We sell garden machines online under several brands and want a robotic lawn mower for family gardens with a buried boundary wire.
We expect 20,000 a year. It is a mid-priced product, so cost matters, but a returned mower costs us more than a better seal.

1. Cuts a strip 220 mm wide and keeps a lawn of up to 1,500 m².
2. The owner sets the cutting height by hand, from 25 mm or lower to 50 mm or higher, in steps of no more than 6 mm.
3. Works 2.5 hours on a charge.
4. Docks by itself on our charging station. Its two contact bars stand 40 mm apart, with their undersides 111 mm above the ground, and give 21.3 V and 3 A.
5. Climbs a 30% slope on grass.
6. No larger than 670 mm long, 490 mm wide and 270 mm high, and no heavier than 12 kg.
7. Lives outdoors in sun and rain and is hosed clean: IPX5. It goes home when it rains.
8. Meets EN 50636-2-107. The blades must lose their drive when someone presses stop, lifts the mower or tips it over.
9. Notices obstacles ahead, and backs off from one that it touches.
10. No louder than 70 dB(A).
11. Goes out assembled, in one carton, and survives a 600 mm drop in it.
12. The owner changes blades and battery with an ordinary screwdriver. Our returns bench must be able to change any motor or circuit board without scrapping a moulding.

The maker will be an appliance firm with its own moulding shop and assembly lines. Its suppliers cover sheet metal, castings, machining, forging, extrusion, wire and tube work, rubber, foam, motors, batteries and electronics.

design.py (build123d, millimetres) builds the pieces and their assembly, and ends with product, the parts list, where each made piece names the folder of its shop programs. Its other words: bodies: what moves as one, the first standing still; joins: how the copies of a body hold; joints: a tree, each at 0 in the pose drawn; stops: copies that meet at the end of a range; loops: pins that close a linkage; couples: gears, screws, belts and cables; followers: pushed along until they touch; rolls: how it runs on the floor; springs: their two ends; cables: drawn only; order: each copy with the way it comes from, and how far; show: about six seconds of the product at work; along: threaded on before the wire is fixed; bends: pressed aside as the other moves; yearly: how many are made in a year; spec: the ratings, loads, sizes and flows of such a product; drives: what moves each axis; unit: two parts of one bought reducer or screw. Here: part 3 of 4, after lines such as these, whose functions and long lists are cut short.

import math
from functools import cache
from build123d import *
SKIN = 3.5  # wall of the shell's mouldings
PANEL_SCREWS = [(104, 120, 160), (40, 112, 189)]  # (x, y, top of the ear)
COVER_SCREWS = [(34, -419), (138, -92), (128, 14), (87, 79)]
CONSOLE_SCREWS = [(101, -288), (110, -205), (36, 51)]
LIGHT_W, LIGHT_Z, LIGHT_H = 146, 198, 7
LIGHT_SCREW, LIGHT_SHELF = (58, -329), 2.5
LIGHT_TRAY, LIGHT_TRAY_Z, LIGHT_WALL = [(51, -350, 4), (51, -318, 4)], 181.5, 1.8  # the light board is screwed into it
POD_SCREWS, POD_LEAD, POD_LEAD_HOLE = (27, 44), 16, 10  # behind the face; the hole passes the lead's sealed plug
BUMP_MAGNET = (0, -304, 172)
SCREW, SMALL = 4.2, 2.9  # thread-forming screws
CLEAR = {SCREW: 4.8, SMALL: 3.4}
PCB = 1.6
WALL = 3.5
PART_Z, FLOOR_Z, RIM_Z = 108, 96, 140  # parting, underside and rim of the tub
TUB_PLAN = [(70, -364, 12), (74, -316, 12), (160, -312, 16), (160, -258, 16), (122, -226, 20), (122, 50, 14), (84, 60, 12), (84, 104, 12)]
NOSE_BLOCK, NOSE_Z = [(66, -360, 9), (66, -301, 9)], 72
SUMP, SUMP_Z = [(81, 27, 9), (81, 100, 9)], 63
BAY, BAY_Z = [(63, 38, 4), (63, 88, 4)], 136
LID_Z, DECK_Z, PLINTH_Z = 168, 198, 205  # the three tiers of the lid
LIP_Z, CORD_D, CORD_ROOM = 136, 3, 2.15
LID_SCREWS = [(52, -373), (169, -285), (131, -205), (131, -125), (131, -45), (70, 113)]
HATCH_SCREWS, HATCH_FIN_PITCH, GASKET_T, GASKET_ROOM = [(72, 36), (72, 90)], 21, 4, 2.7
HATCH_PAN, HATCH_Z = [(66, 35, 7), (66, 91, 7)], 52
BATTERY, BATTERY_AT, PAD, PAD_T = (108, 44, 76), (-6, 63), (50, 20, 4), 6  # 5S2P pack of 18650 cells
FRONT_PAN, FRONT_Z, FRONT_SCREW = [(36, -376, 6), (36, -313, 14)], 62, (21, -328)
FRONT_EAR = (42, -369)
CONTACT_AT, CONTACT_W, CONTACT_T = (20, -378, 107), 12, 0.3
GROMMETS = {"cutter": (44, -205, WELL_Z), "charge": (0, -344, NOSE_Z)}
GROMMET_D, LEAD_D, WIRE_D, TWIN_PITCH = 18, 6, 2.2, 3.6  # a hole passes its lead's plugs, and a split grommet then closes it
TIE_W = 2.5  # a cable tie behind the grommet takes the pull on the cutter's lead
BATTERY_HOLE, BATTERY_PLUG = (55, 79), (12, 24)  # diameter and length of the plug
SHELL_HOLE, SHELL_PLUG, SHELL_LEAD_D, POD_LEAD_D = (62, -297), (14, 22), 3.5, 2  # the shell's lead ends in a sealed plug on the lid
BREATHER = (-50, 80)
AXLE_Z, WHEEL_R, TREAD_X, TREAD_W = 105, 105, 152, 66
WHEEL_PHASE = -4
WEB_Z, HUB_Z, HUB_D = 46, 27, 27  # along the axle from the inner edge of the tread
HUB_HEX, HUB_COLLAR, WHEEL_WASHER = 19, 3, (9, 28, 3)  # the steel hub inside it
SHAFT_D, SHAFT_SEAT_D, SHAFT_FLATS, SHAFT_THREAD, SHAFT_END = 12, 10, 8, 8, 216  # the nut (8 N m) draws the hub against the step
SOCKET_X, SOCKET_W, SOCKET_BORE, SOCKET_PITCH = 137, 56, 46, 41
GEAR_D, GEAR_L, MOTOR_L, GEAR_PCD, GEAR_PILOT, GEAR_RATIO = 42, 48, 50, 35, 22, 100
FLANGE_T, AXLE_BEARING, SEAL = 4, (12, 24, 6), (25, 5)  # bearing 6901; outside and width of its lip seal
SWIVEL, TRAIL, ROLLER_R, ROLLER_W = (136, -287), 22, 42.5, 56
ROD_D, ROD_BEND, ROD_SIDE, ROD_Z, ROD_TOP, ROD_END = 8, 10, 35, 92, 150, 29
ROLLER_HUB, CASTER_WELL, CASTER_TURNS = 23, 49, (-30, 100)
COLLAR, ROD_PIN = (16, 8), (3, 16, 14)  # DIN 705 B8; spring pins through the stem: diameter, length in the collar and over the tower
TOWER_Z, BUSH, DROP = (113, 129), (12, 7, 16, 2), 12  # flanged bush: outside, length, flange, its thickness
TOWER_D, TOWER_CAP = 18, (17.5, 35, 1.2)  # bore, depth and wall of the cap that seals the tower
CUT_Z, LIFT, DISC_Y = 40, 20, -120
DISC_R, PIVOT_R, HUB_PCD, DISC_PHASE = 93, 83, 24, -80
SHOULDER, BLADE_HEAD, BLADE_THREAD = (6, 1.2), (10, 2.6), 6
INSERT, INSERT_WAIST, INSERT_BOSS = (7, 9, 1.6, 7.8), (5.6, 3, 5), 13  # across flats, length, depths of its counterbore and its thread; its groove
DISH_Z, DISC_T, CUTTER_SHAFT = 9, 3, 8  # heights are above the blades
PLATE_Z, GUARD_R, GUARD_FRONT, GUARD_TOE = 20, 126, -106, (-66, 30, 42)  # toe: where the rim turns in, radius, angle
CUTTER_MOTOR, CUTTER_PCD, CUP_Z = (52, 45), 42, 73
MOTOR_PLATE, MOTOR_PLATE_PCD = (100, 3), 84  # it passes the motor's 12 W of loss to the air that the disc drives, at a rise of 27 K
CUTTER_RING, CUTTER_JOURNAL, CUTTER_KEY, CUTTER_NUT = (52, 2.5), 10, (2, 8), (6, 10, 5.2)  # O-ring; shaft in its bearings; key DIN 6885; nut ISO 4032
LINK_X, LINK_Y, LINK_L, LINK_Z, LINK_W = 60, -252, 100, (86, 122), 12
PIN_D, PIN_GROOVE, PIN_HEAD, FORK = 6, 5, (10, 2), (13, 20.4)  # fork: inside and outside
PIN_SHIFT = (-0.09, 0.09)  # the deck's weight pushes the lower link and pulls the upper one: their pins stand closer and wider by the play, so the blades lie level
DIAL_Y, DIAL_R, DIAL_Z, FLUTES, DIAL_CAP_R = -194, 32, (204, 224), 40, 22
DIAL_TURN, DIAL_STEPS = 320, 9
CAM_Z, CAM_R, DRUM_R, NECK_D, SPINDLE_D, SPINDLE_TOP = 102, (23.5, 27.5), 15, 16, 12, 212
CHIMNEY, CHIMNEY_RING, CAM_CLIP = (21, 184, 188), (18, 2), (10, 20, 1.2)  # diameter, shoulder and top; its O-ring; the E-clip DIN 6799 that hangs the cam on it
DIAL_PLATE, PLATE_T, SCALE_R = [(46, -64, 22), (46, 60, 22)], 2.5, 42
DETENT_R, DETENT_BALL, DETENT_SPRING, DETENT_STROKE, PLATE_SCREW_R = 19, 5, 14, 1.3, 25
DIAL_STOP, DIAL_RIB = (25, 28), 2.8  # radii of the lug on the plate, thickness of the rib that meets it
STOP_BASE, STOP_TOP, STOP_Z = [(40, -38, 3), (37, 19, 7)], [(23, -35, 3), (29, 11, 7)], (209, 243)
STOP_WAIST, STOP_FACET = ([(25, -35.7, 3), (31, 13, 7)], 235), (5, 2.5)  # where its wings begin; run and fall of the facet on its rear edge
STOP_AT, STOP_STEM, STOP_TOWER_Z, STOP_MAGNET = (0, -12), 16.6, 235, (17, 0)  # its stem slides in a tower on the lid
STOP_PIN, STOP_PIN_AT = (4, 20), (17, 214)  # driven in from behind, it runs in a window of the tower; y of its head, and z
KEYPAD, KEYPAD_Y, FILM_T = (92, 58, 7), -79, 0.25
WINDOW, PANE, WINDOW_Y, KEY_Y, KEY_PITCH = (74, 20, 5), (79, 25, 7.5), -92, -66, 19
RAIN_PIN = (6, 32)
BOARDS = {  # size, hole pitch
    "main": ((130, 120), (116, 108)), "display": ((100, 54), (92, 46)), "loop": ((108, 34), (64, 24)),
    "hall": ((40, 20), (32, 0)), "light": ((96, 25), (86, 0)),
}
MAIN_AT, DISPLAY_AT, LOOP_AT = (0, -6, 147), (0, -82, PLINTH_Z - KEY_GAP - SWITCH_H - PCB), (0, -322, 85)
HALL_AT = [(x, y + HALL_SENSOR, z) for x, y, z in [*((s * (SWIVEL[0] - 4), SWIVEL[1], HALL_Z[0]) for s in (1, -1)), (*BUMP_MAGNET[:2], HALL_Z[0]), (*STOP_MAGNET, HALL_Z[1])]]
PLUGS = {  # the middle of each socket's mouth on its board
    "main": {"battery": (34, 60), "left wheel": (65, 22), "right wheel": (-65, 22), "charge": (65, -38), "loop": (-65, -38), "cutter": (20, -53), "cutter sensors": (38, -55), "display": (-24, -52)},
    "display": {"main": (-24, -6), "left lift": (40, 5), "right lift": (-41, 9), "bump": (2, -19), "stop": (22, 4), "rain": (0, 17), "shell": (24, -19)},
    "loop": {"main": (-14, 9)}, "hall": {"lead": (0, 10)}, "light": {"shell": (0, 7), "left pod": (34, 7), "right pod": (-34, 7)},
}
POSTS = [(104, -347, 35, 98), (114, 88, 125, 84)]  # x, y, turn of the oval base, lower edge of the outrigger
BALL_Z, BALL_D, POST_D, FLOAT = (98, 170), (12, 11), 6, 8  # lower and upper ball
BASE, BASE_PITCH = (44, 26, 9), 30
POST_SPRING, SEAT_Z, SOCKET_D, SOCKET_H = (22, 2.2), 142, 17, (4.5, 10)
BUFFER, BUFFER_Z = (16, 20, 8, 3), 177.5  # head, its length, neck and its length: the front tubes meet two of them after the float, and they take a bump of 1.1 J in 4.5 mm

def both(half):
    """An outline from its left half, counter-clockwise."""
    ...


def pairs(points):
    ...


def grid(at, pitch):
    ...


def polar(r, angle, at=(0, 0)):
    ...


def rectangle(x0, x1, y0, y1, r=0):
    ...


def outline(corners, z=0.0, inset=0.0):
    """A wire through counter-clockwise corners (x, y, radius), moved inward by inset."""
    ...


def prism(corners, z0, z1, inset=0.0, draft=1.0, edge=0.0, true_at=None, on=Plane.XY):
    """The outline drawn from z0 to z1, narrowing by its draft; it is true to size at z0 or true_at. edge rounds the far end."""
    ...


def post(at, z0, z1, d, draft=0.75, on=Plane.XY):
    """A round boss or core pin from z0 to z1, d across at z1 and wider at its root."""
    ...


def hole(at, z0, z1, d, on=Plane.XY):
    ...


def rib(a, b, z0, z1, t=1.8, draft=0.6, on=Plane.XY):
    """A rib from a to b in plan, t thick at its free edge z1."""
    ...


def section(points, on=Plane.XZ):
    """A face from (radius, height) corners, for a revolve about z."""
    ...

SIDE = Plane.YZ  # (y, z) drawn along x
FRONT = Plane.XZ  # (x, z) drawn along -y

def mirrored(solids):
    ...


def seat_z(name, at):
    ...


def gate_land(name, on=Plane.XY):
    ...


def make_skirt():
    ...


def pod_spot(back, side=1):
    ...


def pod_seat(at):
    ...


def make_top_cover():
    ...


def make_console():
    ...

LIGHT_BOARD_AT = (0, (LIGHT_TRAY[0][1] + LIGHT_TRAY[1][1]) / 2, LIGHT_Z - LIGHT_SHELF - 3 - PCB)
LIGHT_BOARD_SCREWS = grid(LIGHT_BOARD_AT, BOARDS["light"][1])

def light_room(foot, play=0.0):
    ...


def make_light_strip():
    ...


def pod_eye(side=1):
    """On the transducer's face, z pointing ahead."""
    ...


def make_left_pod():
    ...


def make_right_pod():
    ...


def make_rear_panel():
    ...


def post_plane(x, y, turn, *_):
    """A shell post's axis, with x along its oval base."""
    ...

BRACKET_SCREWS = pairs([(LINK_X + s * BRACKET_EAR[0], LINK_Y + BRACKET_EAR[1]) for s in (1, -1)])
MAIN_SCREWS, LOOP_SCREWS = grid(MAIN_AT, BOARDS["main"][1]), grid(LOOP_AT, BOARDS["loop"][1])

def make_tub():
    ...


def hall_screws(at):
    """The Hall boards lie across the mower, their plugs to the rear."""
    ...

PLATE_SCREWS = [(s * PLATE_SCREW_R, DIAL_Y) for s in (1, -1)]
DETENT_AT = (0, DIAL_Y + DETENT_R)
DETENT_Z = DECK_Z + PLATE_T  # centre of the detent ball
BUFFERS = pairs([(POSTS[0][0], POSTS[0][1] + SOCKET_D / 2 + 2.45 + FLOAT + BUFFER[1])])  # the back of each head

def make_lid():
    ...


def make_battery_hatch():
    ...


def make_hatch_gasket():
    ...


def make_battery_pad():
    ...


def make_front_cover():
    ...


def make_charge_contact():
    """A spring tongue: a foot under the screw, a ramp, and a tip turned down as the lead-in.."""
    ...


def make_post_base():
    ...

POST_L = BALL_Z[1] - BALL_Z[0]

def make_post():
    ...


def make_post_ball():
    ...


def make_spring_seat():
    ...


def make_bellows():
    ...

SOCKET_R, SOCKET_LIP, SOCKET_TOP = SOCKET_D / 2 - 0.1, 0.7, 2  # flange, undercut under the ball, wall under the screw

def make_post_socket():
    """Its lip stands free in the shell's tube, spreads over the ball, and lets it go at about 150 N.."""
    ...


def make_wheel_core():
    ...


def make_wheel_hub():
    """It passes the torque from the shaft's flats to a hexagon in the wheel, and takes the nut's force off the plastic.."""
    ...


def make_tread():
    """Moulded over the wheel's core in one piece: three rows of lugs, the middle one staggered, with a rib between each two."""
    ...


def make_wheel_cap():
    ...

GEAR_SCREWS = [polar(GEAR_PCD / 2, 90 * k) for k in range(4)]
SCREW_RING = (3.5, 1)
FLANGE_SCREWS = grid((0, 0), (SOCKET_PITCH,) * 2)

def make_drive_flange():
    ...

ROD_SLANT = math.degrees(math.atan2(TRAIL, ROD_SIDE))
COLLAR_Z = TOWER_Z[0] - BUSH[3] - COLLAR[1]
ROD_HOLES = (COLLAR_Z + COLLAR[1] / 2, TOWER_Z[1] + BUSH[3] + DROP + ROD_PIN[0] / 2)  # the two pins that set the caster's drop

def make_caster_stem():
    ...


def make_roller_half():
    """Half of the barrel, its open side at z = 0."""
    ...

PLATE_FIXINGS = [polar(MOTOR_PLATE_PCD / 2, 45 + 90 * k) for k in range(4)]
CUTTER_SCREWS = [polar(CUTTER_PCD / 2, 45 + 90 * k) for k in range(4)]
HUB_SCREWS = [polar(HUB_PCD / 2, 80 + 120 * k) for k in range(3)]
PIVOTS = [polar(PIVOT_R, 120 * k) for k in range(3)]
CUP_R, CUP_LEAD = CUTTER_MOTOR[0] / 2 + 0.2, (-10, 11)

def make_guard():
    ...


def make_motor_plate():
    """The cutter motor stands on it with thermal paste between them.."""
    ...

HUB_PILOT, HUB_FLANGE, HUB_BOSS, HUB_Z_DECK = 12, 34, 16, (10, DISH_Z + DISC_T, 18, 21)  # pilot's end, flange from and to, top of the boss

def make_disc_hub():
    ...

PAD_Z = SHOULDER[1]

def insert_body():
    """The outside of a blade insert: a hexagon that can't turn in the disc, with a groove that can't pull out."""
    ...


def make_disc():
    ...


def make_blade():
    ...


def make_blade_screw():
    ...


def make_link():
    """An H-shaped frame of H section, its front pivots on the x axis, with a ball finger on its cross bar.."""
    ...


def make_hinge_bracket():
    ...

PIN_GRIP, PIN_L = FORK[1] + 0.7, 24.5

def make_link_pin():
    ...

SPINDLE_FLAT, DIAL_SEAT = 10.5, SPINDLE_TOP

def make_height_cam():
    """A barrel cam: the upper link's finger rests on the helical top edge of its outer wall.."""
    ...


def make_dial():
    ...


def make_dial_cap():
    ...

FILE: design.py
def make_dial_plate():
    top = DECK_Z + PLATE_T
    with BuildPart() as plate:
        add(prism(both(DIAL_PLATE), DECK_Z, top, draft=3, edge=0.8))
        revolve(section([(SCALE_R, top - 0.5), (SCALE_R, top + 0.5), (DIAL_R + 1, DIAL_Z[0] - 0.3), (DIAL_R - 1.5, DIAL_Z[0] - 0.3), (DIAL_R - 2, top - 0.5)]), Axis.Z)
        revolve(section([(SCALE_R - 3, DECK_Z), (DIAL_R + 2.2, top - 0.2), (DIAL_R + 0.2, top - 0.2), (DIAL_R - 0.2, DECK_Z)]), Axis.Z, mode=Mode.SUBTRACT)
        near, far = (polar(r, 90 - (360 - DIAL_TURN) / 2 + math.degrees(math.asin((DIAL_RIB / 2 + 0.02) / r))) for r in DIAL_STOP)
        add(prism(both([near, far]), top - 1, DIAL_Z[0] + 6, draft=0.55, true_at=DIAL_Z[0]))  # the lug that ends the dial's turn
        with PolarLocations(0, DIAL_STEPS, -90):  # a tick for each cutting height
            add(prism([(DIAL_R + 2.5, DIAL_Z[0] - 1.2), (SCALE_R - 1.5, top + 0.5), (SCALE_R - 1.5, top + 4), (DIAL_R + 2.5, top + 4)], -0.6, 0.6, draft=0, on=FRONT), mode=Mode.SUBTRACT)
        add([hole((0, 0), DECK_Z - 1, top + 1, SPINDLE_D + 1.2), hole((0, DETENT_R), DECK_Z - 1, top + 1, DETENT_BALL + 0.3), *(hole((x, 0), DECK_Z - 1, top + 1, CLEAR[SMALL]) for x, _ in PLATE_SCREWS)], mode=Mode.SUBTRACT)
    return plate.part


# ---------------------------------------------------------------- controls
def stop_body(inset=0.0):
    (low, top), (waist, z), (run, fall) = STOP_Z, STOP_WAIST, STOP_FACET
    solid = Solid.make_loft([outline(both(STOP_BASE), low - 0.01 * inset, inset), outline(both(waist), z - inset / 2, inset * 0.8), outline(both(STOP_TOP), top - inset, inset * 0.75)], ruled=True)
    solid = solid if inset else solid.fillet(2, solid.faces().sort_by(Axis.Z)[-1].edges())
    return solid.split(Plane((0, STOP_TOP[1][1] - run - inset / 4, top - inset), z_dir=(0, fall, run)), Keep.BOTTOM)


def stop_pin_hole():
    """It is 0.08 under the grooved pin."""
    return hole((0, STOP_PIN_AT[1]), -2, -80, STOP_PIN[0] - 0.08, FRONT)


def make_stop_button():
    low, top = STOP_Z
    front = STOP_BASE[0][1]
    with BuildPart() as button:
        add([stop_body(), gate_land("stop")])
        add(stop_body(2.8), mode=Mode.SUBTRACT)
        lean = (STOP_TOP[0][1] - front) / (top - low)
        for x in (4.8 * k for k in range(-5, 6)):  # grip grooves in the front face
            end = min(top - 3, low + (STOP_BASE[0][0] - 6 - abs(x)) * (STOP_WAIST[1] - low) / (STOP_BASE[0][0] - STOP_WAIST[0][0][0]))
            add(Solid.make_loft([outline(rectangle(x - w, x + w, front - 2, front + depth), z) for w, depth, z in ((1, 1.4, low + 2), (1.4, max(1.7, lean * (end - low)), end))], ruled=True), mode=Mode.SUBTRACT)
        # stem, magnet post and the pin's second bearing
        add([post(STOP_AT, top - 2, low, STOP_STEM, 0.6) - post(STOP_AT, low - 1, top - 2.8, STOP_SPRING[0] + 0.6, 0.6), post(STOP_MAGNET, top - 2, low, 13.5, 0.6)])
        add([rib(a, b, top, low + 0.5, 1.6, 0.5) & stop_body(1.4) for a, b in (((-6, 5), (6, 5)), ((-5, 5), (-5, 20)), ((5, 5), (5, 20)))])
        add([hole(STOP_MAGNET, low, low + 3, 10.1), post(STOP_MAGNET, low + 2, top - 4, 8, 0.6), stop_pin_hole()], mode=Mode.SUBTRACT)
    return button.part


def make_keypad_film():
    with BuildPart() as film:
        with BuildSketch():
            RectangleRounded(*KEYPAD)
            with Locations((0, WINDOW_Y - KEYPAD_Y)):
                RectangleRounded(*WINDOW, mode=Mode.SUBTRACT)
        extrude(amount=FILM_T)
    return film.part


def make_display_window():
    with BuildPart() as pane:
        with BuildSketch():
            RectangleRounded(*PANE)
        extrude(amount=1)
    return pane.part


def board(name):
    size, pitch = BOARDS[name]
    with BuildPart() as pcb:
        with BuildSketch():
            RectangleRounded(*size, 2)
            with Locations(grid((0, 0), pitch)):
                Circle(1.6, mode=Mode.SUBTRACT)
        extrude(amount=PCB)
    return pcb.part


def make_main_board():
    return board("main")


def make_display_board():
    return board("display")


def make_loop_board():
    return board("loop")


def make_hall_board():
    return board("hall")


def make_light_board():
    return board("light")


# ---------------------------------------------------------------- bought parts: their outsides and mountings, without windings, teeth or balls
def ring(bore, outside, z0, z1):
    with BuildPart() as part:
        revolve(section([(bore / 2, z0), (outside / 2, z0), (outside / 2, z1), (bore / 2, z1)]), Axis.Z)
    return part.part


def pan_screw(d, length, pointed=True):
    head, high = (1.9 * d, 0.83 * d) if pointed else {3: (5.6, 2.4), 4: (8, 3.1)}[d]
    tip = [(0.1 * d, -length), (d / 2, 0.8 * d - length)] if pointed else [(0.39 * d, -length), (d / 2, 0.12 * d - length)]
    with BuildPart() as screw:
        revolve(section([(0, -length), *tip, (d / 2, 0), (head / 2, 0), (head / 2, 0.5 * high), (0.32 * head, high), (0, high)]), Axis.Z)
        with Locations((0, 0, high)):
            Box(0.5 * head, 0.2 * d, high, mode=Mode.SUBTRACT)
            Box(0.2 * d, 0.5 * head, high, mode=Mode.SUBTRACT)
    return screw.part


def cap_screw(d, length):
    with BuildPart() as screw:
        revolve(section([(0, -length), (0.38 * d, -length), (d / 2, 0.12 * d - length), (d / 2, 0), (0.92 * d, 0), (0.92 * d, 0.9 * d), (0.83 * d, d), (0, d)]), Axis.Z)
        with BuildSketch(Plane.XY.offset(d)):
            RegularPolygon(0.42 * d, 6, major_radius=False)
        extrude(amount=-0.55 * d, mode=Mode.SUBTRACT)
    return screw.part


def make_collar():
    with BuildPart() as collar:
        add(ring(ROD_D + 0.04, COLLAR[0], 0, COLLAR[1]))
        add(hole((0, COLLAR[1] / 2), COLLAR[0], -COLLAR[0], ROD_PIN[0], SIDE), mode=Mode.SUBTRACT)
    return collar.part


def spring_pin(length):
    return ring(0.6 * ROD_PIN[0], ROD_PIN[0], -length / 2, length / 2)


def plain_nut(d, flats, high):
    with BuildPart() as nut:
        with BuildSketch():
            RegularPolygon(flats / 2, 6, major_radius=False)
            Circle(d / 2, mode=Mode.SUBTRACT)
        extrude(amount=high)
    return nut.part


def lock_nut(d, flats, high):
    with BuildPart() as nut:
        with BuildSketch():
            RegularPolygon(flats / 2, 6, major_radius=False)
        extrude(amount=0.73 * high)
        Cylinder(flats / 2 - 0.5, high, align=(Align.CENTER, Align.CENTER, Align.MIN))
        Hole(d / 2)
    return nut.part


def o_ring(bore, cord):
    with BuildPart() as seal:
        Torus((bore + cord) / 2, cord / 2)
    return seal.part


def e_clip(groove, outside, thick):
    with BuildPart() as clip:
        with BuildSketch():
            Circle(outside / 2)
            Circle(groove / 2, mode=Mode.SUBTRACT)
            Rectangle(outside, 0.82 * groove, align=(Align.MIN, Align.CENTER), mode=Mode.SUBTRACT)
        extrude(amount=thick)
    return clip.part


def grommet(places, lead_d):
    """It is 1.5 mm over its hole's size, and its bores are a tenth under their leads'; the hole presses its slit shut, and its lips grip the wall."""
    r, grip = GROMMET_D / 2 + 0.75, 0.2
    with BuildPart() as part:
        revolve(section([(0, -2), (r - 1, -2), (r + 0.5, -0.6), (r + 0.5, grip), (r, grip), (r, WALL - grip), (r + 1.5, WALL - grip), (r + 1.5, WALL + 1.5), (0, WALL + 1.5)]), Axis.Z)
        with Locations(places):
            Hole(0.45 * lead_d)
    return part.part


def make_cable_tie():
    with BuildPart() as tie:
        add(ring(LEAD_D, LEAD_D + 2, 0, TIE_W))
        add(prism(rectangle(LEAD_D / 2 + 0.5, LEAD_D / 2 + 4.5, -2, 2), 0, TIE_W, draft=0))
    return tie.part


def make_tower_cap():
    bore, deep, t = TOWER_CAP
    with BuildPart() as cap:
        r = bore / 2
        revolve(section([(r, -deep), (r + t, -deep), (r + t, -1.5), (r + t - 2.7, t), (0, t), (0, 0), (r - 2, 0), (r, -2)]), Axis.Z)
    return cap.part


def panel_socket(d):
    r = d / 2
    with BuildPart() as socket:  # it snaps into a wall, and the plug latches in it
        revolve(section([(r - 1.5, -2), (r - 0.3, -2), (r + 0.4, -0.4), (r + 0.4, 0), (r - 0.05, 0), (r - 0.05, WALL), (r + 1.5, WALL), (r + 1.5, WALL + 1.5), (r - 1, WALL + 1.5), (r - 1, WALL + 8), (0, WALL + 8),
                         (0, 6), (r - 1.5, 6), (r - 1.5, 4.5), (r - 1.1, 4.5), (r - 1.1, 3), (r - 1.5, 3)]), Axis.Z)
    return socket.part


def cable_plug(d, long):
    r = d / 2
    with BuildPart() as plug:
        revolve(section([(0, -long), (r - 2.5, -long), (r, 6 - long), (r, -2), (r - 1.55, -2), (r - 1.55, 3), (r - 1.15, 3), (r - 1.55, 4.5), (r - 1.55, 5.8), (0, 5.8)]), Axis.Z)
    return plug.part


def make_buffer():
    head, long, neck, t = BUFFER
    with BuildPart() as buffer:
        revolve(section([(0, long), (head / 2 - 1, long), (head / 2, long - 1), (head / 2, 0), (neck / 2 + 0.2, 0), (neck / 2 + 0.2, -t), (neck / 2 + 2.5, -t), (neck / 2 + 2.5, -t - 1), (neck / 2, -t - 3), (0, -t - 3)]), Axis.Z)
    return buffer.part


def make_potting():
    """The resin round the light board and its leads, without what runs in between the board's parts. It is cast in a mould of its own, with a well round each screw."""
    (x, y, z), (long, wide) = LIGHT_BOARD_AT, BOARDS["light"][0]
    with BuildPart() as resin:
        add(light_room(LIGHT_TRAY_Z + 0.5, 0.3))
        add([Pos(x, y, z) * prism(rectangle(-long / 2, long / 2, -wide / 2, wide / 2, 2), -7.6, PCB + 2.2, draft=0), *(hole(at, LIGHT_TRAY_Z, LIGHT_Z, 7) for at in LIGHT_BOARD_SCREWS)], mode=Mode.SUBTRACT)
        add([hole((x + u, y + v), LIGHT_TRAY_Z, z, SHELL_LEAD_D if name == "shell" else POD_LEAD_D) for name, (u, v) in PLUGS["light"].items()], mode=Mode.SUBTRACT)
    return resin.part


def make_cord_seal():
    with BuildPart() as cord:
        path = outline(both(TUB_PLAN), 0, 1.65)
        with BuildSketch(Plane(path @ 0, z_dir=path % 0)):
            Circle(CORD_D / 2)
        sweep(path=path)
    return cord.part


TIE_BOLTS = [polar(GEAR_PCD / 2, 45 + 90 * k) for k in range(4)]
MOTOR_END, MOTOR_SHAFT, MOTOR_FLAT = -GEAR_L - MOTOR_L, 5, 0.5


def make_wheel_stator():
    r, bore = GEAR_D / 2, MOTOR_SHAFT / 2 + 0.03
    with BuildPart() as stator:
        outside = [(bore, 2 - GEAR_L), (11, 2 - GEAR_L), (11, -GEAR_L), (r, -GEAR_L), (r, MOTOR_END + 0.5), (r - 0.5, MOTOR_END), (0, MOTOR_END)]
        revolve(section(outside + [(0, MOTOR_END + 3), (bore, MOTOR_END + 3), (bore, MOTOR_END + 10), (11.4, MOTOR_END + 10), (11.4, -GEAR_L - 5), (bore, -GEAR_L - 5)]), Axis.Z)
        add([hole(at, -GEAR_L, MOTOR_END, 3.3) for at in TIE_BOLTS], mode=Mode.SUBTRACT)
    return stator.part


def make_wheel_rotor():
    r = MOTOR_SHAFT / 2
    with BuildPart() as rotor:
        revolve(section([(0, MOTOR_END + 3.1), (r, MOTOR_END + 3.1), (r, MOTOR_END + 10.1), (11, MOTOR_END + 10.1), (11, -GEAR_L - 5.1), (r, -GEAR_L - 5.1), (r, 12 - GEAR_L), (0, 12 - GEAR_L)]), Axis.Z)
        add(prism(rectangle(r - MOTOR_FLAT, r + 1, -r, r), 3 - GEAR_L, 13 - GEAR_L, draft=0), mode=Mode.SUBTRACT)
    return rotor.part


def make_reducer_housing():
    r, bore = GEAR_D / 2, SHAFT_D / 2 + 0.03
    with BuildPart() as housing:
        outside = [(bore, 2), (GEAR_PILOT / 2, 2), (GEAR_PILOT / 2, 0), (r, 0), (r, 9 - GEAR_L), (r - 0.5, 8.5 - GEAR_L), (r, 8 - GEAR_L), (r, -GEAR_L), (11.03, -GEAR_L)]
        revolve(section(outside + [(11.03, 3 - GEAR_L), (4.05, 3 - GEAR_L), (4.05, 8 - GEAR_L), (16, 8 - GEAR_L), (16, -13.9), (bore, -13.9)]), Axis.Z)
        add([hole(at, 1, -9, 3) for at in GEAR_SCREWS] + [hole(at, -GEAR_L, 7 - GEAR_L, 3) for at in TIE_BOLTS], mode=Mode.SUBTRACT)
    return housing.part


def make_reducer_sun():
    r, low, high = MOTOR_SHAFT / 2, 3.5 - GEAR_L, 15 - GEAR_L
    with BuildPart() as sun:  # bonded on the motor's D shaft
        add(ring(MOTOR_SHAFT + 0.04, 8, low, high))
        add(prism(rectangle(r - MOTOR_FLAT + 0.02, r + 0.5, -2, 2), low, high, draft=0))
    return sun.part


HUB_FROM, HUB_TO = (TREAD_X + z - SOCKET_X for z in (HUB_Z - HUB_COLLAR, WEB_Z + 3))  # along the gearmotor's shaft


def make_reducer_output():
    seat, thread = SHAFT_SEAT_D / 2, SHAFT_THREAD / 2
    with BuildPart() as output:
        revolve(section([(0, 15.2 - GEAR_L), (4.2, 15.2 - GEAR_L), (4.2, 8.2 - GEAR_L), (15.5, 8.2 - GEAR_L), (15.5, -14), (SHAFT_D / 2, -14), (SHAFT_D / 2, HUB_FROM),
                         (seat, HUB_FROM), (seat, HUB_TO - 1), (thread, HUB_TO - 1), (thread, SHAFT_END - SOCKET_X), (0, SHAFT_END - SOCKET_X)]), Axis.Z)
        add(mirrored([prism(rectangle(SHAFT_FLATS / 2, 9, -9, 9), HUB_FROM, HUB_TO - 1, draft=0)]), mode=Mode.SUBTRACT)
    return output.part


def make_cutter_stator():
    d, long = CUTTER_MOTOR
    with BuildPart() as stator:
        bore = CUTTER_JOURNAL / 2 + 0.03
        revolve(section([(bore, -1.5), (11, -1.5), (11, 0), (d / 2, 0), (d / 2, long - 1), (d / 2 - 1, long), (0, long), (0, long - 2), (bore, long - 2), (bore, long - 9), (14.4, long - 9), (14.4, 8), (bore, 8)]), Axis.Z)
        add([hole(at, -1, 8, 3) for at in CUTTER_SCREWS], mode=Mode.SUBTRACT)
    return stator.part


SHAFT_TIP, SHAFT_SEAT, SHAFT_SHOULDER = (z - PLATE_Z - WALL for z in (HUB_Z_DECK[0] - 6, HUB_Z_DECK[0] + 0.5, HUB_Z_DECK[3]))  # from the motor's face


def make_cutter_key():
    """A parallel key DIN 6885 A, sunk 1.2 in the shaft."""
    (width, long), floor = CUTTER_KEY, CUTTER_SHAFT / 2 - 1.2
    with BuildPart() as key:
        with BuildSketch(SIDE.offset(floor)):
            with Locations((0, (SHAFT_SEAT + SHAFT_SHOULDER) / 2)):
                SlotOverall(long, width, rotation=90)
        extrude(amount=width)
    return key.part


def make_cutter_rotor():
    long, r, seat, thread = CUTTER_MOTOR[1], CUTTER_JOURNAL / 2, CUTTER_SHAFT / 2 - 0.01, CUTTER_NUT[0] / 2
    with BuildPart() as rotor:
        end = [(0, SHAFT_TIP), (thread - 0.5, SHAFT_TIP), (thread, SHAFT_TIP + 0.5), (thread, SHAFT_SEAT), (seat - 0.4, SHAFT_SEAT), (seat, SHAFT_SEAT + 0.4), (seat, SHAFT_SHOULDER), (r, SHAFT_SHOULDER)]
        revolve(section(end + [(r, 8.1), (14, 8.1), (14, long - 9.1), (r, long - 9.1), (r, long - 2.1), (0, long - 2.1)]), Axis.Z)
        add(make_cutter_key(), mode=Mode.SUBTRACT)
    return rotor.part


def make_battery():
    with BuildPart() as pack:
        with BuildSketch():
            RectangleRounded(*BATTERY[:2], 5)
        extrude(amount=BATTERY[2])
    return pack.part


def make_bush():
    outside, long, flange, thick = BUSH
    with BuildPart() as bush:
        revolve(section([(ROD_D / 2 + 0.04, -thick), (flange / 2, -thick), (flange / 2, 0), (outside / 2, 0), (outside / 2, long - 0.5), (outside / 2 - 0.5, long), (ROD_D / 2 + 0.04, long)]), Axis.Z)
    return bush.part


def make_axle_cap():
    with BuildPart() as cap:
        revolve(section([(ROD_D / 2 - 0.02, 0), (8, 0), (8, 2), (5.5, 6.6), (0, 6.6), (0, 5.9), (ROD_D / 2 - 0.02, 5.9)]), Axis.Z)
    return cap.part


def make_push_washer():
    with BuildPart() as washer:
        revolve(section([(ROD_D / 2 - 0.02, 1), (5.5, 0), (7.7, 0), (7.7, 0.4), (5.6, 0.4), (ROD_D / 2 - 0.02, 1.4)]), Axis.Z)
    return washer.part


def make_blade_insert():
    _, _, relief, deep = INSERT
    with BuildPart() as insert:
        add(insert_body())
        add([hole((0, 0), 0, relief, 4.2), hole((0, 0), 0, deep, 4)], mode=Mode.SUBTRACT)
    return insert.part


def make_transducer():
    with BuildPart() as can:
        revolve(section([(0, 0), (7.5, 0), (8.05, -0.5), (8.05, -3.4), (9, -3.4), (9, -4.8), (8, -4.8), (8, -10), (0, -10)]), Axis.Z)
    return can.part


def make_detent_ball():
    with BuildPart() as ball:
        Sphere(DETENT_BALL / 2)
    return ball.part


POST_SPRING_L, STOP_SPRING, STOP_SPRING_L = SEAT_Z - PART_Z, (12, 0.9), STOP_Z[1] - 2.8 - PLINTH_Z


def make_post_spring():
    return ring(POST_SPRING[0] - 2 * POST_SPRING[1], POST_SPRING[0], 0, POST_SPRING_L)


def make_stop_spring():
    return ring(STOP_SPRING[0] - 2 * STOP_SPRING[1], STOP_SPRING[0], 0, STOP_SPRING_L)


DETENT_COIL = (4.8, 0.7)
DETENT_COIL_L = DETENT_SPRING + DETENT_BALL / 2 - math.sqrt((DETENT_BALL / 2) ** 2 - (DETENT_COIL[0] / 2 - DETENT_COIL[1]) ** 2)


def make_detent_spring():
    return ring(DETENT_COIL[0] - 2 * DETENT_COIL[1], DETENT_COIL[0], 0, DETENT_COIL_L)


# ---------------------------------------------------------------- places
def up(at, z):
    return Pos(at[0], at[1], z)


def down(at, z):
    """Turned over, as a screw that is driven from below."""
    return Pos(at[0], at[1], z) * Rot(180, 0, 0)


def axle(side, x, turned=True):
    """On the rear axle, z pointing outward."""
    return Plane((side * x, 0, AXLE_Z), x_dir=(0, *polar(1, WHEEL_PHASE - 90)) if turned else (0, 1, 0), z_dir=(side, 0, 0)).location


def across(x, y, z, side):
    return Plane((x, y, z), x_dir=(0, 0, 1), z_dir=(side, 0, 0)).location


SIDES = (1, -1)
DRIVES = [axle(s, SOCKET_X, False) for s in SIDES]
SWIVELS = pairs([SWIVEL])
CASTERS = [Pos(*at) * Rot(0, 0, turn) for at, turn in zip(SWIVELS, CASTER_TURNS)]
SPOTS = pairs(POSTS)
DECK = Pos(0, DISC_Y, CUT_Z)
DISC = DECK * Rot(0, 0, DISC_PHASE)
DIAL = Pos(0, DIAL_Y, 0)
PIN_SPOTS = [(s, y + way * shift, z) for y, way in ((LINK_Y + LINK_L, 1), (LINK_Y, -1)) for z, shift in zip(LINK_Z, PIN_SHIFT) for s in SIDES]
ROD_PINS = [[at * Rot(0, 0, ROD_SLANT) * across(0, 0, z, 1) for at in CASTERS] for z in ROD_HOLES]
BATTERY_Z, MOTOR_PLATE_Z = HATCH_Z + WALL, PLATE_Z + WALL - MOTOR_PLATE[1]

if __name__ == "__main__":
    screw, small, m3 = pan_screw(SCREW, 13), pan_screw(SMALL, 9.5), pan_screw(3, 10, False)
    long_small, m4 = pan_screw(SMALL, 13), pan_screw(4, 8, False)
    core, tread, cap, flange = make_wheel_core(), make_tread(), make_wheel_cap(), make_drive_flange()
    stator, rotor, housing, sun, output = make_wheel_stator(), make_wheel_rotor(), make_reducer_housing(), make_reducer_sun(), make_reducer_output()
    stem, half, bush, single, clip = make_caster_stem(), make_roller_half(), make_bush(), grommet([(0, 0)], LEAD_D), e_clip(PIN_GROOVE, 11, 0.7)
    stick, base, seat, bellows, socket = make_post(), make_post_base(), make_spring_seat(), make_bellows(), make_post_socket()
    link, bracket, pin, blade, blade_screw, hall = make_link(), make_hinge_bracket(), make_link_pin(), make_blade(), make_blade_screw(), make_hall_board()
    magnet, contact = ring(0, 10, 0, 3), make_charge_contact()
    assembly = Compound(children=[
        Pos() * make_tub(),  # Tub-1
        Pos() * make_lid(),  # Lid-1
        Pos(0, 0, RIM_Z + CORD_ROOM / 2) * make_cord_seal(),  # Cord seal-1
        up((0, DIAL_Y), CHIMNEY[1] + CHIMNEY_RING[1] / 2) * o_ring(*CHIMNEY_RING),  # Chimney O-ring-1
        *[up(at, LIP_Z + WALL) * screw for at in pairs(LID_SCREWS)],  # Lid screw
        Pos(*GROMMETS["cutter"]) * single,  # Grommet-1
        DECK * up(CUP_LEAD, CUP_Z) * single,  # Grommet-2
        Pos(*GROMMETS["charge"]) * grommet(pairs([(TWIN_PITCH / 2, 0)]), WIRE_D),  # Twin grommet-1
        Pos(*GROMMETS["cutter"]) * Pos(0, 0, WALL + 1.5) * make_cable_tie(),  # Cable tie-1
        down(SHELL_HOLE, LID_Z) * panel_socket(SHELL_PLUG[0]),  # Shell socket-1
        down(SHELL_HOLE, LID_Z) * cable_plug(*SHELL_PLUG),  # Shell plug-1
        *[Plane((*at, BUFFER_Z), z_dir=(0, -1, 0)).location * make_buffer() for at in BUFFERS],  # Bump buffer
        up(BREATHER, LID_Z) * ring(0, 12, 0, 0.4),  # Breather membrane-1
        Pos() * make_battery_hatch(),  # Battery hatch-1
        Pos(0, 0, SUMP_Z - GASKET_ROOM) * make_hatch_gasket(),  # Hatch gasket-1
        *[down(at, SUMP_Z - GASKET_ROOM - WALL) * pan_screw(SCREW, 16) for at in pairs(HATCH_SCREWS)],  # Hatch screw
        up(BATTERY_AT, BATTERY_Z) * make_battery(),  # Battery-1
        up(BATTERY_HOLE, BAY_Z) * panel_socket(BATTERY_PLUG[0]),  # Battery socket-1
        up(BATTERY_HOLE, BAY_Z) * cable_plug(*BATTERY_PLUG),  # Battery plug-1
        up(BATTERY_AT, BAY_Z - PAD_T) * make_battery_pad(),  # Battery pad-1
        Pos() * make_front_cover(),  # Front cover-1
        *[down(at, z - 2.5) * small for spot, z in ((FRONT_SCREW, NOSE_Z), (FRONT_EAR, PART_Z)) for at in pairs([spot])],  # Front cover screw
        *[Pos(*at) * contact for at in pairs([CONTACT_AT])],  # Charge contact
        *[up(at, at[2] + CONTACT_T) * small for at in pairs([CONTACT_AT])],  # Contact screw
        Pos(*MAIN_AT) * make_main_board(),  # Main board-1
        *[up(at, MAIN_AT[2] + PCB) * small for at in MAIN_SCREWS],  # Main board screw
        Pos(*LOOP_AT) * make_loop_board(),  # Loop board-1
        *[up(at, LOOP_AT[2] + PCB) * small for at in LOOP_SCREWS],  # Loop board screw
        Pos(*DISPLAY_AT) * make_display_board(),  # Display board-1
        *[down(at, DISPLAY_AT[2]) * small for at in grid(DISPLAY_AT, BOARDS["display"][1])],  # Display board screw
        *[Pos(*at) * hall for at in HALL_AT],  # Hall board
        *[down(at, spot[2]) * small for spot in HALL_AT for at in hall_screws(spot)],  # Hall board screw
        up((0, WINDOW_Y), PLINTH_Z - 1) * make_display_window(),  # Display window-1
        up((0, KEYPAD_Y), PLINTH_Z) * make_keypad_film(),  # Keypad film-1
        *[up(at, PLINTH_Z - 12) * ring(0, 3, 0, 16) for at in pairs([RAIN_PIN])],  # Rain electrode
        Pos() * make_stop_button(),  # Stop button-1
        up(STOP_AT, PLINTH_Z) * make_stop_spring(),  # Stop spring-1
        up(STOP_MAGNET, STOP_Z[0]) * magnet,  # Stop magnet-1
        Plane((0, *STOP_PIN_AT), z_dir=(0, -1, 0)).location * ring(0, STOP_PIN[0], 0, STOP_PIN[1]),  # Stop pin-1
        DIAL * make_dial_plate(),  # Dial plate-1
        *[up(at, DECK_Z + PLATE_T) * small for at in PLATE_SCREWS],  # Dial plate screw
        DIAL * make_height_cam(),  # Height cam-1
        DIAL * Pos(0, 0, CHIMNEY[2]) * e_clip(*CAM_CLIP),  # Cam clip-1
        DIAL * make_dial(),  # Height dial-1
        DIAL * Pos(0, 0, DIAL_SEAT + 2.5) * screw,  # Dial screw-1
        DIAL * Pos(0, 0, DIAL_Z[1] - 1.5) * make_dial_cap(),  # Dial cap-1
        up(DETENT_AT, DETENT_Z) * make_detent_ball(),  # Detent ball-1
        up(DETENT_AT, DETENT_Z - DETENT_BALL / 2 - DETENT_SPRING) * make_detent_spring(),  # Detent spring-1
        *[at * flange for at in DRIVES],  # Drive flange
        *[at * Pos(0, 0, 0.75) * o_ring(46, 2) for at in DRIVES],  # Flange O-ring
        *[at * up(spot, FLANGE_T) * screw for at in DRIVES for spot in FLANGE_SCREWS],  # Flange screw
        *[at * stator for at in DRIVES],  # Wheel motor stator
        *[at * rotor for at in DRIVES],  # Wheel motor rotor
        *[at * down(spot, MOTOR_END) * cap_screw(3, 55) for at in DRIVES for spot in TIE_BOLTS],  # Motor tie bolt
        *[at * housing for at in DRIVES],  # Reducer housing
        *[at * sun for at in DRIVES],  # Reducer sun gear
        *[axle(s, SOCKET_X) * output for s in SIDES],  # Reducer output
        *[at * up(spot, FLANGE_T) * m3 for at in DRIVES for spot in GEAR_SCREWS],  # Reducer screw
        *[at * up(spot, SCREW_RING[1] * 0.375) * o_ring(*SCREW_RING) for at in DRIVES for spot in GEAR_SCREWS],  # Screw O-ring
        *[at * Pos(0, 0, FLANGE_T) * ring(16.3, AXLE_BEARING[1], 0, AXLE_BEARING[2]) for at in DRIVES],  # Axle bearing outer ring
        *[at * Pos(0, 0, FLANGE_T) * ring(SHAFT_D, 15.8, 0, AXLE_BEARING[2]) for at in DRIVES],  # Axle bearing inner ring
        *[at * Pos(0, 0, FLANGE_T + AXLE_BEARING[2]) * ring(SHAFT_D, SEAL[0], 0, SEAL[1]) for at in DRIVES],  # Shaft seal
        *[axle(s, TREAD_X) * make_wheel_hub() for s in SIDES],  # Wheel hub
        *[axle(s, TREAD_X) * core for s in SIDES],  # Wheel core
        *[axle(s, TREAD_X) * tread for s in SIDES],  # Tread
        *[axle(s, TREAD_X) * cap for s in SIDES],  # Wheel cap
        *[axle(s, SOCKET_X + HUB_TO) * ring(*WHEEL_WASHER[:2], 0, WHEEL_WASHER[2]) for s in SIDES],  # Wheel washer
        *[axle(s, SOCKET_X + HUB_TO + WHEEL_WASHER[2]) * lock_nut(SHAFT_THREAD, 13, 9.2) for s in SIDES],  # Wheel nut
        *[up(at, TOWER_Z[0]) * bush for at in SWIVELS],  # Caster bush
        *[down(at, TOWER_Z[1]) * bush for at in SWIVELS],  # Caster bush
        *[at * stem for at in CASTERS],  # Caster stem
        *[at * Pos(0, 0, COLLAR_Z) * Rot(0, 0, ROD_SLANT) * make_collar() for at in CASTERS],  # Caster collar
        *[at * spring_pin(ROD_PIN[1]) for at in ROD_PINS[0]],  # Collar pin
        *[at * spring_pin(ROD_PIN[2]) for at in ROD_PINS[1]],  # Drop pin
        *[up(at, ROD_TOP) * ring(0, 6, 0, 3) for at in SWIVELS],  # Lift magnet
        *[up(at, ROD_TOP + 4) * make_tower_cap() for at in SWIVELS],  # Tower cap
        *[at * across(0, TRAIL, ROLLER_R, s) * half for at in CASTERS for s in SIDES],  # Roller half
        *[at * across(ROLLER_HUB + 0.3, TRAIL, ROLLER_R, 1) * make_push_washer() for at in CASTERS],  # Roller washer
        *[at * across(-ROLLER_HUB - 0.2, TRAIL, ROLLER_R, -1) * make_axle_cap() for at in CASTERS],  # Axle cap
        DECK * make_guard(),  # Deck guard-1
        DECK * Pos(0, 0, PLATE_Z + WALL) * make_cutter_stator(),  # Cutter motor stator-1
        DISC * Pos(0, 0, PLATE_Z + WALL) * make_cutter_rotor(),  # Cutter motor rotor-1
        DISC * Pos(0, 0, PLATE_Z + WALL) * make_cutter_key(),  # Hub key-1
        DECK * Pos(0, 0, PLATE_Z + WALL + 0.7 * CUTTER_RING[1]) * o_ring(*CUTTER_RING),  # Motor O-ring-1

        DECK * Pos(0, 0, MOTOR_PLATE_Z) * make_motor_plate(),  # Motor plate-1
        *[DECK * down(at, MOTOR_PLATE_Z) * m3 for at in CUTTER_SCREWS],  # Cutter motor screw
        *[DECK * down(at, MOTOR_PLATE_Z) * screw for at in PLATE_FIXINGS],  # Motor plate screw
        DISC * make_disc_hub(),  # Disc hub-1
        DISC * down((0, 0), HUB_Z_DECK[0]) * plain_nut(*CUTTER_NUT),  # Hub nut-1
        DISC * make_disc(),  # Cutting disc-1
        *[DISC * down(at, DISH_Z) * m4 for at in HUB_SCREWS],  # Disc screw
        *[DISC * up(at, PAD_Z) * make_blade_insert() for at in PIVOTS],  # Blade insert
        *[DISC * Rot(0, 0, 120 * k) * Pos(PIVOT_R, 0, 0) * blade for k in range(3)],  # Blade
        *[DISC * up(at, 0) * blade_screw for at in PIVOTS],  # Blade screw
        *[Pos(0, LINK_Y, z) * link for z in LINK_Z],  # Deck link
        *[Pos(s * LINK_X, LINK_Y, 0) * bracket for s in SIDES],  # Hinge bracket
        *[down(at, FLOOR_Z - WALL) * screw for at in BRACKET_SCREWS],  # Bracket screw
        *[across(s * (LINK_X + PIN_GRIP / 2), y, z, s) * pin for s, y, z in PIN_SPOTS],  # Link pin
        *[across(s * (LINK_X - PIN_GRIP / 2 - 0.025), y, z, -s) * Rot(0, 0, 180) * clip for s, y, z in PIN_SPOTS],  # Link clip
        *[up(at, BALL_Z[0]) * stick for at in SPOTS],  # Shell post
        *[up(at, BALL_Z[1]) * make_post_ball() for at in SPOTS],  # Post ball
        *[post_plane(*at).location * Pos(0, 0, BALL_Z[0]) * base for at in SPOTS],  # Post base
        *[post_plane(*at).location * down((u * BASE_PITCH / 2, 0), BALL_Z[0] - 2.2) * small for at in SPOTS for u in SIDES],  # Post base screw
        *[up(at, PART_Z) * make_post_spring() for at in SPOTS],  # Post spring
        *[up(at, SEAT_Z) * seat for at in SPOTS],  # Spring seat
        *[up(at, SEAT_Z + 1.5) * Rot(0, 0, 180 * (at[0] > 0)) * clip for at in SPOTS],  # Post clip
        *[up(at, PART_Z) * bellows for at in SPOTS],  # Bellows
        *[up(at, BALL_Z[1]) * socket for at in SPOTS],  # Post socket
        *[down(at, BALL_Z[1] + SOCKET_H[1] - SOCKET_TOP) * small for at in SPOTS],  # Socket screw
        Pos() * make_skirt(),  # Skirt-1
        Pos() * make_top_cover(),  # Top cover-1
        *[down(at, seat_z("cover", at) - 2.5) * screw for at in pairs(COVER_SCREWS)],  # Cover screw
        Pos() * make_rear_panel(),  # Rear panel-1
        *[down(at, at[2] - SKIN) * screw for at in pairs(PANEL_SCREWS)],  # Panel screw
        Pos() * make_console(),  # Console-1
        *[down(at, seat_z("console", at) - 2.5) * small for at in pairs(CONSOLE_SCREWS)],  # Console screw
        Pos(*BUMP_MAGNET) * magnet,  # Bump magnet-1
        Pos() * make_light_strip(),  # Light strip-1
        Pos(*LIGHT_BOARD_AT) * make_light_board(),  # Light board-1
        Pos() * make_potting(),  # Potting-1
        *[down(at, LIGHT_BOARD_AT[2]) * small for at in LIGHT_BOARD_SCREWS],  # Light board screw
        *[down(at, LIGHT_Z - LIGHT_SHELF) * small for at in pairs([LIGHT_SCREW])],  # Light screw
        Pos() * make_left_pod(),  # Left sensor pod-1
        Pos() * make_right_pod(),  # Right sensor pod-1
        *[pod_eye(s).location * make_transducer() for s in SIDES],  # Ultrasonic transducer
        *[down(at, pod_seat(at)) * long_small for s in SIDES for back in POD_SCREWS for at in [pod_spot(back, s)]],  # Pod screw
    ])


# ---------------------------------------------------------------- product
def made(name, material, finish, **more):
    return {name: {"folder": name.lower().replace(" ", "_"), "material": material, "finish": finish, **more}}


def n(piece, *numbers):
    """Copies of a piece, by number; one number alone gives all up to it."""
    return [f"{piece}-{k}" for k in (range(1, numbers[0] + 1) if len(numbers) == 1 else range(numbers[0], numbers[1] + 1))]


def put(copies, way, travel=40, **more):
    return {"put": [copies] if isinstance(copies, str) else copies, "from": list(way), "travel": travel, **more}


def tapped(spots, d, pitch, z0, z1):
    return [{"male": False, "d": d, "pitch": pitch, "from": [*at, z0], "to": [*at, z1]} for at in spots]


BLACK, CHARCOAL, WHITE, RED = "#232427 plastic", "#2e2f33 plastic", "#f4f4f4 plastic", "#e01222 plastic"
UP, DOWN, AHEAD, BEHIND = (0, 0, 1), (0, 0, -1), (0, -1, 0), (0, 1, 0)
WHEEL_MOTOR = "brushless motor 42 mm, 20 V 20 W 3400 rpm, Hall encoder, lead from its rear face"
REDUCER = "planetary gearbox 42 mm, three stages, 100:1, 8 N m, stepped shaft with two flats and an M8 thread"
CUTTER = "brushless motor 52 mm, 20 V 50 W 2800 rpm, Hall encoder, thermistor, two sealed ball bearings 6000, keyed 8 mm shaft end with M6 thread"
HAND = {1: "left", 2: "right"}
TILT = round(math.degrees(math.asin(FLOAT / POST_L)), 1)
SWING = round(math.degrees(math.asin(LIFT / LINK_L)), 1)

pieces = {
    **made("Skirt", "PP", BLACK), **made("Top cover", "ASA", WHITE), **made("Console", "ASA", CHARCOAL), **made("Rear panel", "ASA", BLACK),
    **made("Left sensor pod", "ASA", WHITE), **made("Right sensor pod", "ASA", WHITE), **made("Light strip", "PC", "#dcdce6 plastic"),
    **made("Tub", "PC-ABS", CHARCOAL), **made("Lid", "PC-ABS", BLACK), **made("Battery hatch", "PC-ABS", CHARCOAL), **made("Front cover", "PC-ABS", CHARCOAL),
    **made("Hatch gasket", "foam", "black foam"), **made("Battery pad", "foam", "dark grey foam"),
    **made("Charge contact", "phosphor bronze", "nickel", flexible=True),  # it stands free until the dock presses it, with 3 N
    **made("Keypad film", "PC", "#151517 plastic"), **made("Display window", "PC", "clear"), **made("Stop button", "ASA", RED),
    **made("Dial plate", "ASA", BLACK), **made("Height dial", "ASA", RED), **made("Dial cap", "TPE", CHARCOAL), **made("Height cam", "acetal (POM)", BLACK),
    **made("Stop spring", "stainless steel 304", "stainless steel"), **made("Detent spring", "stainless steel 304", "stainless steel"), **made("Post spring", "stainless steel 304", "stainless steel"),
    **made("Drive flange", "PA6-GF30", BLACK), **made("Wheel core", "PP", BLACK), **made("Tread", "TPE", "#2a2b2d rubber"), **made("Wheel cap", "ASA", CHARCOAL),
    **made("Wheel hub", "sintered stainless steel", "stainless steel"),
    **made("Caster stem", "stainless steel 304", "stainless steel"), **made("Roller half", "PP", CHARCOAL),  # the stem neither rusts in its bushes nor backs the magnet on its end
    **made("Deck guard", "PP-GF30", CHARCOAL), **made("Motor plate", "aluminium 5052-H32", "aluminium"), **made("Cutting disc", "PA6-GF30", "#3a3b3e plastic"),
    **made("Disc hub", "aluminium 6061-T6", "aluminium", threads=tapped(HUB_SCREWS, 4, 0.7, *HUB_Z_DECK[1:3])),
    **made("Blade", "stainless steel 420", "stainless steel"),
    **made("Blade screw", "stainless steel 304", "stainless steel", threads=[{"male": True, "d": 4, "pitch": 0.7, "from": [0, 0, PAD_Z + BLADE_THREAD], "to": [0, 0, PAD_Z + 0.7]}]),
    **made("Deck link", "PA6-GF30", BLACK), **made("Hinge bracket", "PA6-GF30", BLACK), **made("Link pin", "stainless steel 304", "stainless steel"),
    **made("Shell post", "stainless steel 304", "stainless steel"), **made("Post ball", "acetal (POM)", BLACK), **made("Post base", "acetal (POM)", BLACK), **made("Spring seat", "acetal (POM)", BLACK),
    **made("Bellows", "rubber EPDM", "black rubber"), **made("Post socket", "TPU", "black rubber"),
    **made("Main board", "FR4", "green"), **made("Display board", "FR4", "green"), **made("Loop board", "FR4", "green"), **made("Hall board", "FR4", "green"), **made("Light board", "FR4", "green"),
    **{f"{name} screw": {"bought": "TAPPING 4.2x13", "finish": "stainless steel"} for name in ("Lid", "Dial", "Flange", "Bracket", "Cover", "Panel", "Motor plate")},
    **{f"{name} screw": {"bought": "TAPPING 2.9x9.5", "finish": "stainless steel"} for name in ("Front cover", "Contact", "Main board", "Loop board", "Display board", "Hall board", "Dial plate", "Post base", "Socket", "Console", "Light", "Light board")},
    "Pod screw": {"bought": "TAPPING 2.9x13", "finish": "stainless steel"}, "Hatch screw": {"bought": "TAPPING 4.2x16", "finish": "stainless steel"},
    # the machine screws, the blade screws and the hub nut come with a dry locking patch on their threads
    **{name: {"bought": size, "finish": "stainless steel"} for name, size in {
        "Reducer screw": "ISO7045 M3x10", "Cutter motor screw": "ISO7045 M3x10", "Disc screw": "ISO7045 M4x8", "Hub nut": "ISO4032 M6", "Wheel nut": "ISO7040 M8",
        "Motor tie bolt": "ISO4762 M3x55", "Cam clip": "DIN6799 10", "Link clip": "DIN6799 5", "Post clip": "DIN6799 5",
        "Rain electrode": "ISO2338 3x16", "Detent ball": "BALL 5"}.items()},
    **{name: {"bought": size} for name, size in {
        "Stop magnet": "MAGNET 10x3", "Lift magnet": "MAGNET 6x3", "Bump magnet": "MAGNET 10x3", "Axle bearing outer ring": "BEARING 6901", "Axle bearing inner ring": "BEARING 6901",
        "Chimney O-ring": "ORING 18x2", "Flange O-ring": "ORING 46x2", "Motor O-ring": "ORING 52x2.5", "Screw O-ring": "ORING 3.5x1"}.items()},
    "Cord seal": {"bought": "silicone sponge cord 3 mm", "material": "silicone", "finish": "grey rubber", "grams": 8},
    "Grommet": {"bought": "split sealing grommet for a 6 mm cable, an 18 mm hole and a 3.5 mm wall", "material": "rubber EPDM", "finish": "black rubber", "grams": 2.5},
    "Twin grommet": {"bought": "split sealing grommet for two 2.2 mm wires, an 18 mm hole and a 3.5 mm wall", "material": "rubber EPDM", "finish": "black rubber", "grams": 2.5},
    "Cable tie": {"bought": "cable tie 2.5 x 100, drawn tight and cut off", "material": "PA6", "finish": "black plastic", "grams": 0.1},
    "Tower cap": {"bought": "push-on rubber end cap 17.5 x 35", "material": "rubber EPDM", "finish": "black rubber", "grams": 3},
    "Battery socket": {"bought": "snap-in panel socket, 3 poles, 15 A, keyed, for a 12 mm hole", "material": "PA6", "finish": "black plastic", "grams": 4},
    "Battery plug": {"bought": "latching cable plug, 3 poles, 15 A, keyed", "material": "PA6", "finish": "black plastic", "grams": 6},
    "Shell socket": {"bought": "snap-in panel socket, 8 poles, keyed, sealed to IP67 with its gasket, for a 14 mm hole", "material": "PA6", "finish": "black plastic", "grams": 5},
    "Shell plug": {"bought": "latching cable plug, 8 poles, keyed, sealed to IP67", "material": "PA6", "finish": "black plastic", "grams": 7},
    "Bump buffer": {"bought": "push-in rubber buffer 16 x 20, 65 Shore A, for an 8 mm hole in a 3 mm wall", "material": "rubber EPDM", "finish": "black rubber", "grams": 5},
    "Potting": {"bought": "clear polyurethane potting resin, two parts", "material": "resin", "finish": "clear", "grams": 28},
    "Stop pin": {"bought": "grooved pin ISO 8740 4 x 20", "material": "stainless steel 303", "finish": "stainless steel", "grams": 2},
    "Collar pin": {"bought": "slotted spring pin ISO 8752 3 x 16", "material": "stainless spring steel 301", "finish": "stainless steel", "grams": 0.5},
    "Drop pin": {"bought": "slotted spring pin ISO 8752 3 x 14", "material": "stainless spring steel 301", "finish": "stainless steel", "grams": 0.5},
    "Hub key": {"bought": "parallel key DIN 6885 A 2 x 2 x 8", "material": "stainless steel 316", "finish": "stainless steel", "grams": 0.2},
    "Wheel washer": {"bought": "extra large washer ISO 7094 for M8", "material": "stainless steel 304", "finish": "stainless steel", "grams": 12},
    "Breather membrane": {"bought": "adhesive vent membrane 12 mm on a polyester carrier", "material": "PET", "finish": "white plastic", "grams": 0.1},
    "Shaft seal": {"bought": "radial lip seal 12 x 25 x 5", "material": "rubber NBR", "finish": "black rubber", "grams": 3},
    "Caster bush": {"bought": "flanged plain bearing 8 x 12 x 7", "material": "sintered bronze", "finish": "bronze", "grams": 5},
    "Caster collar": {"bought": "shaft collar DIN 705 B8, for a 3 mm pin", "material": "stainless steel 303", "finish": "stainless steel", "grams": 8},
    "Roller washer": {"bought": "push-on retaining washer for an 8 mm shaft", "material": "stainless steel 304", "finish": "stainless steel", "grams": 0.4},
    "Blade insert": {"bought": "blind mould-in insert M4, hexagon 7 x 9 with a groove and a counterbored mouth", "material": "stainless steel 303", "finish": "stainless steel", "grams": 2, "threads": tapped([(0, 0)], 4, 0.7, *INSERT[2:])},
    "Axle cap": {"bought": "push-on cap washer for an 8 mm shaft", "material": "stainless steel 304", "finish": "stainless steel", "grams": 2},
    "Battery": {"bought": "lithium-ion battery pack 20 V 5 Ah (5S2P 18650) with protection board, thermistor and lead", "material": "ABS", "finish": "#2456a8 plastic", "grams": 700},
    "Ultrasonic transducer": {"bought": "sealed ultrasonic transducer 40 kHz, 16 mm, with a lead and a sealed plug", "material": "aluminium", "finish": WHITE, "grams": 4},
    "Wheel motor stator": {"bought": WHEEL_MOTOR, "material": "steel", "finish": "black paint", "grams": 240},
    "Wheel motor rotor": {"bought": WHEEL_MOTOR, "material": "steel", "finish": "steel", "grams": 85},
    "Reducer housing": {"bought": REDUCER, "material": "steel", "finish": "zinc steel", "grams": 220, "threads": tapped(GEAR_SCREWS, 3, 0.5, 0, -9) + tapped(TIE_BOLTS, 3, 0.5, -GEAR_L, 7 - GEAR_L)},
    "Reducer sun gear": {"bought": REDUCER, "material": "steel", "finish": "steel", "grams": 3},
    "Reducer output": {"bought": REDUCER, "material": "steel", "finish": "steel", "grams": 170, "threads": [{"male": True, "d": SHAFT_THREAD, "pitch": 1.25, "from": [0, 0, SHAFT_END - SOCKET_X], "to": [0, 0, HUB_TO - 1]}]},
    "Cutter motor stator": {"bought": CUTTER, "material": "steel", "finish": "zinc steel", "grams": 340, "threads": tapped(CUTTER_SCREWS, 3, 0.5, 0, 8)},
    "Cutter motor rotor": {"bought": CUTTER, "material": "steel", "finish": "steel", "grams": 130, "threads": [{"male": True, "d": 6, "pitch": 1, "from": [0, 0, SHAFT_TIP], "to": [0, 0, SHAFT_SEAT]}]},
}

bodies = {
    "chassis": ["Tub-1"],
    "shell": ["Skirt-1", "Top cover-1", "Console-1", "Rear panel-1", "Left sensor pod-1", "Right sensor pod-1", "Light strip-1", "Light board-1", "Potting-1", "Bump magnet-1", *n("Post socket", 4), *n("Socket screw", 4), *n("Ultrasonic transducer", 2),
              *n("Cover screw", 8), *n("Panel screw", 4), *n("Console screw", 6), *n("Light screw", 2), *n("Light board screw", 2), *n("Pod screw", 4)],
    "deck": ["Deck guard-1", "Cutter motor stator-1", "Motor O-ring-1", "Motor plate-1", "Grommet-2", *n("Cutter motor screw", 4), *n("Motor plate screw", 4), *n("Link pin", 4), *n("Link clip", 4)],
    "disc": ["Cutter motor rotor-1", "Hub key-1", "Disc hub-1", "Hub nut-1", "Cutting disc-1", *n("Disc screw", 3), *n("Blade insert", 3), *n("Blade screw", 3)],
    "lower link": ["Deck link-1"], "upper link": ["Deck link-2"],
    "dial": ["Height cam-1", "Cam clip-1", "Height dial-1", "Dial screw-1", "Dial cap-1"], "detent": ["Detent ball-1"],
    "stop button": ["Stop button-1", "Stop magnet-1", "Stop pin-1"],
    **{f"blade {k}": [f"Blade-{k}"] for k in (1, 2, 3)},
    **{f"post {k}": [f"Shell post-{k}", f"Post ball-{k}", f"Spring seat-{k}", f"Post clip-{k}", f"Bellows-{k}"] for k in (1, 2, 3, 4)},  # a bellows' foot stays on the tub, and its folds bend
}
joins = [
    ["Breather membrane-1", "Lid-1", "glue"], ["Keypad film-1", "Lid-1", "glue"], ["Display window-1", "Lid-1", "glue"], ["Battery pad-1", "Tub-1", "glue"],
    ["Stop magnet-1", "Stop button-1", "glue"], ["Bump magnet-1", "Console-1", "glue"], ["Dial cap-1", "Height dial-1", "press"], ["Hatch gasket-1", "Battery hatch-1", "glue"],
    ["Battery socket-1", "Tub-1", "snap"], ["Battery plug-1", "Battery socket-1", "snap"], *[[copy, "Tub-1", "press"] for copy in n("Tower cap", 2)],
    ["Shell socket-1", "Lid-1", "snap"], ["Shell plug-1", "Shell socket-1", "snap"], *[[copy, "Lid-1", "press"] for copy in n("Bump buffer", 2)],
    ["Skirt-1", "Top cover-1", "snap"], ["Potting-1", "Light board-1", "glue"],
    ["Ultrasonic transducer-1", "Left sensor pod-1", "glue"], ["Ultrasonic transducer-2", "Right sensor pod-1", "glue"],
    ["Stop pin-1", "Stop button-1", "press"], *[[copy, "Lid-1", "glue"] for copy in n("Rain electrode", 2)], *[[copy, "Tub-1", "press"] for copy in n("Caster bush", 4)],
    *[["Cutting disc-1", copy, "overmould"] for copy in n("Blade insert", 3)],
    *[[copy, "Deck guard-1", "press"] for copy in n("Link pin", 4)], *[[copy, f"Hinge bracket-{k % 2 + 1}", "press"] for k, copy in enumerate(n("Link pin", 5, 8))],
    *[[f"Post ball-{k}", f"Shell post-{k}", "press"] for k in (1, 2, 3, 4)],
    *[[f"Bellows-{k}", f"Shell post-{k}", "press"] for k in (1, 2, 3, 4)],
]
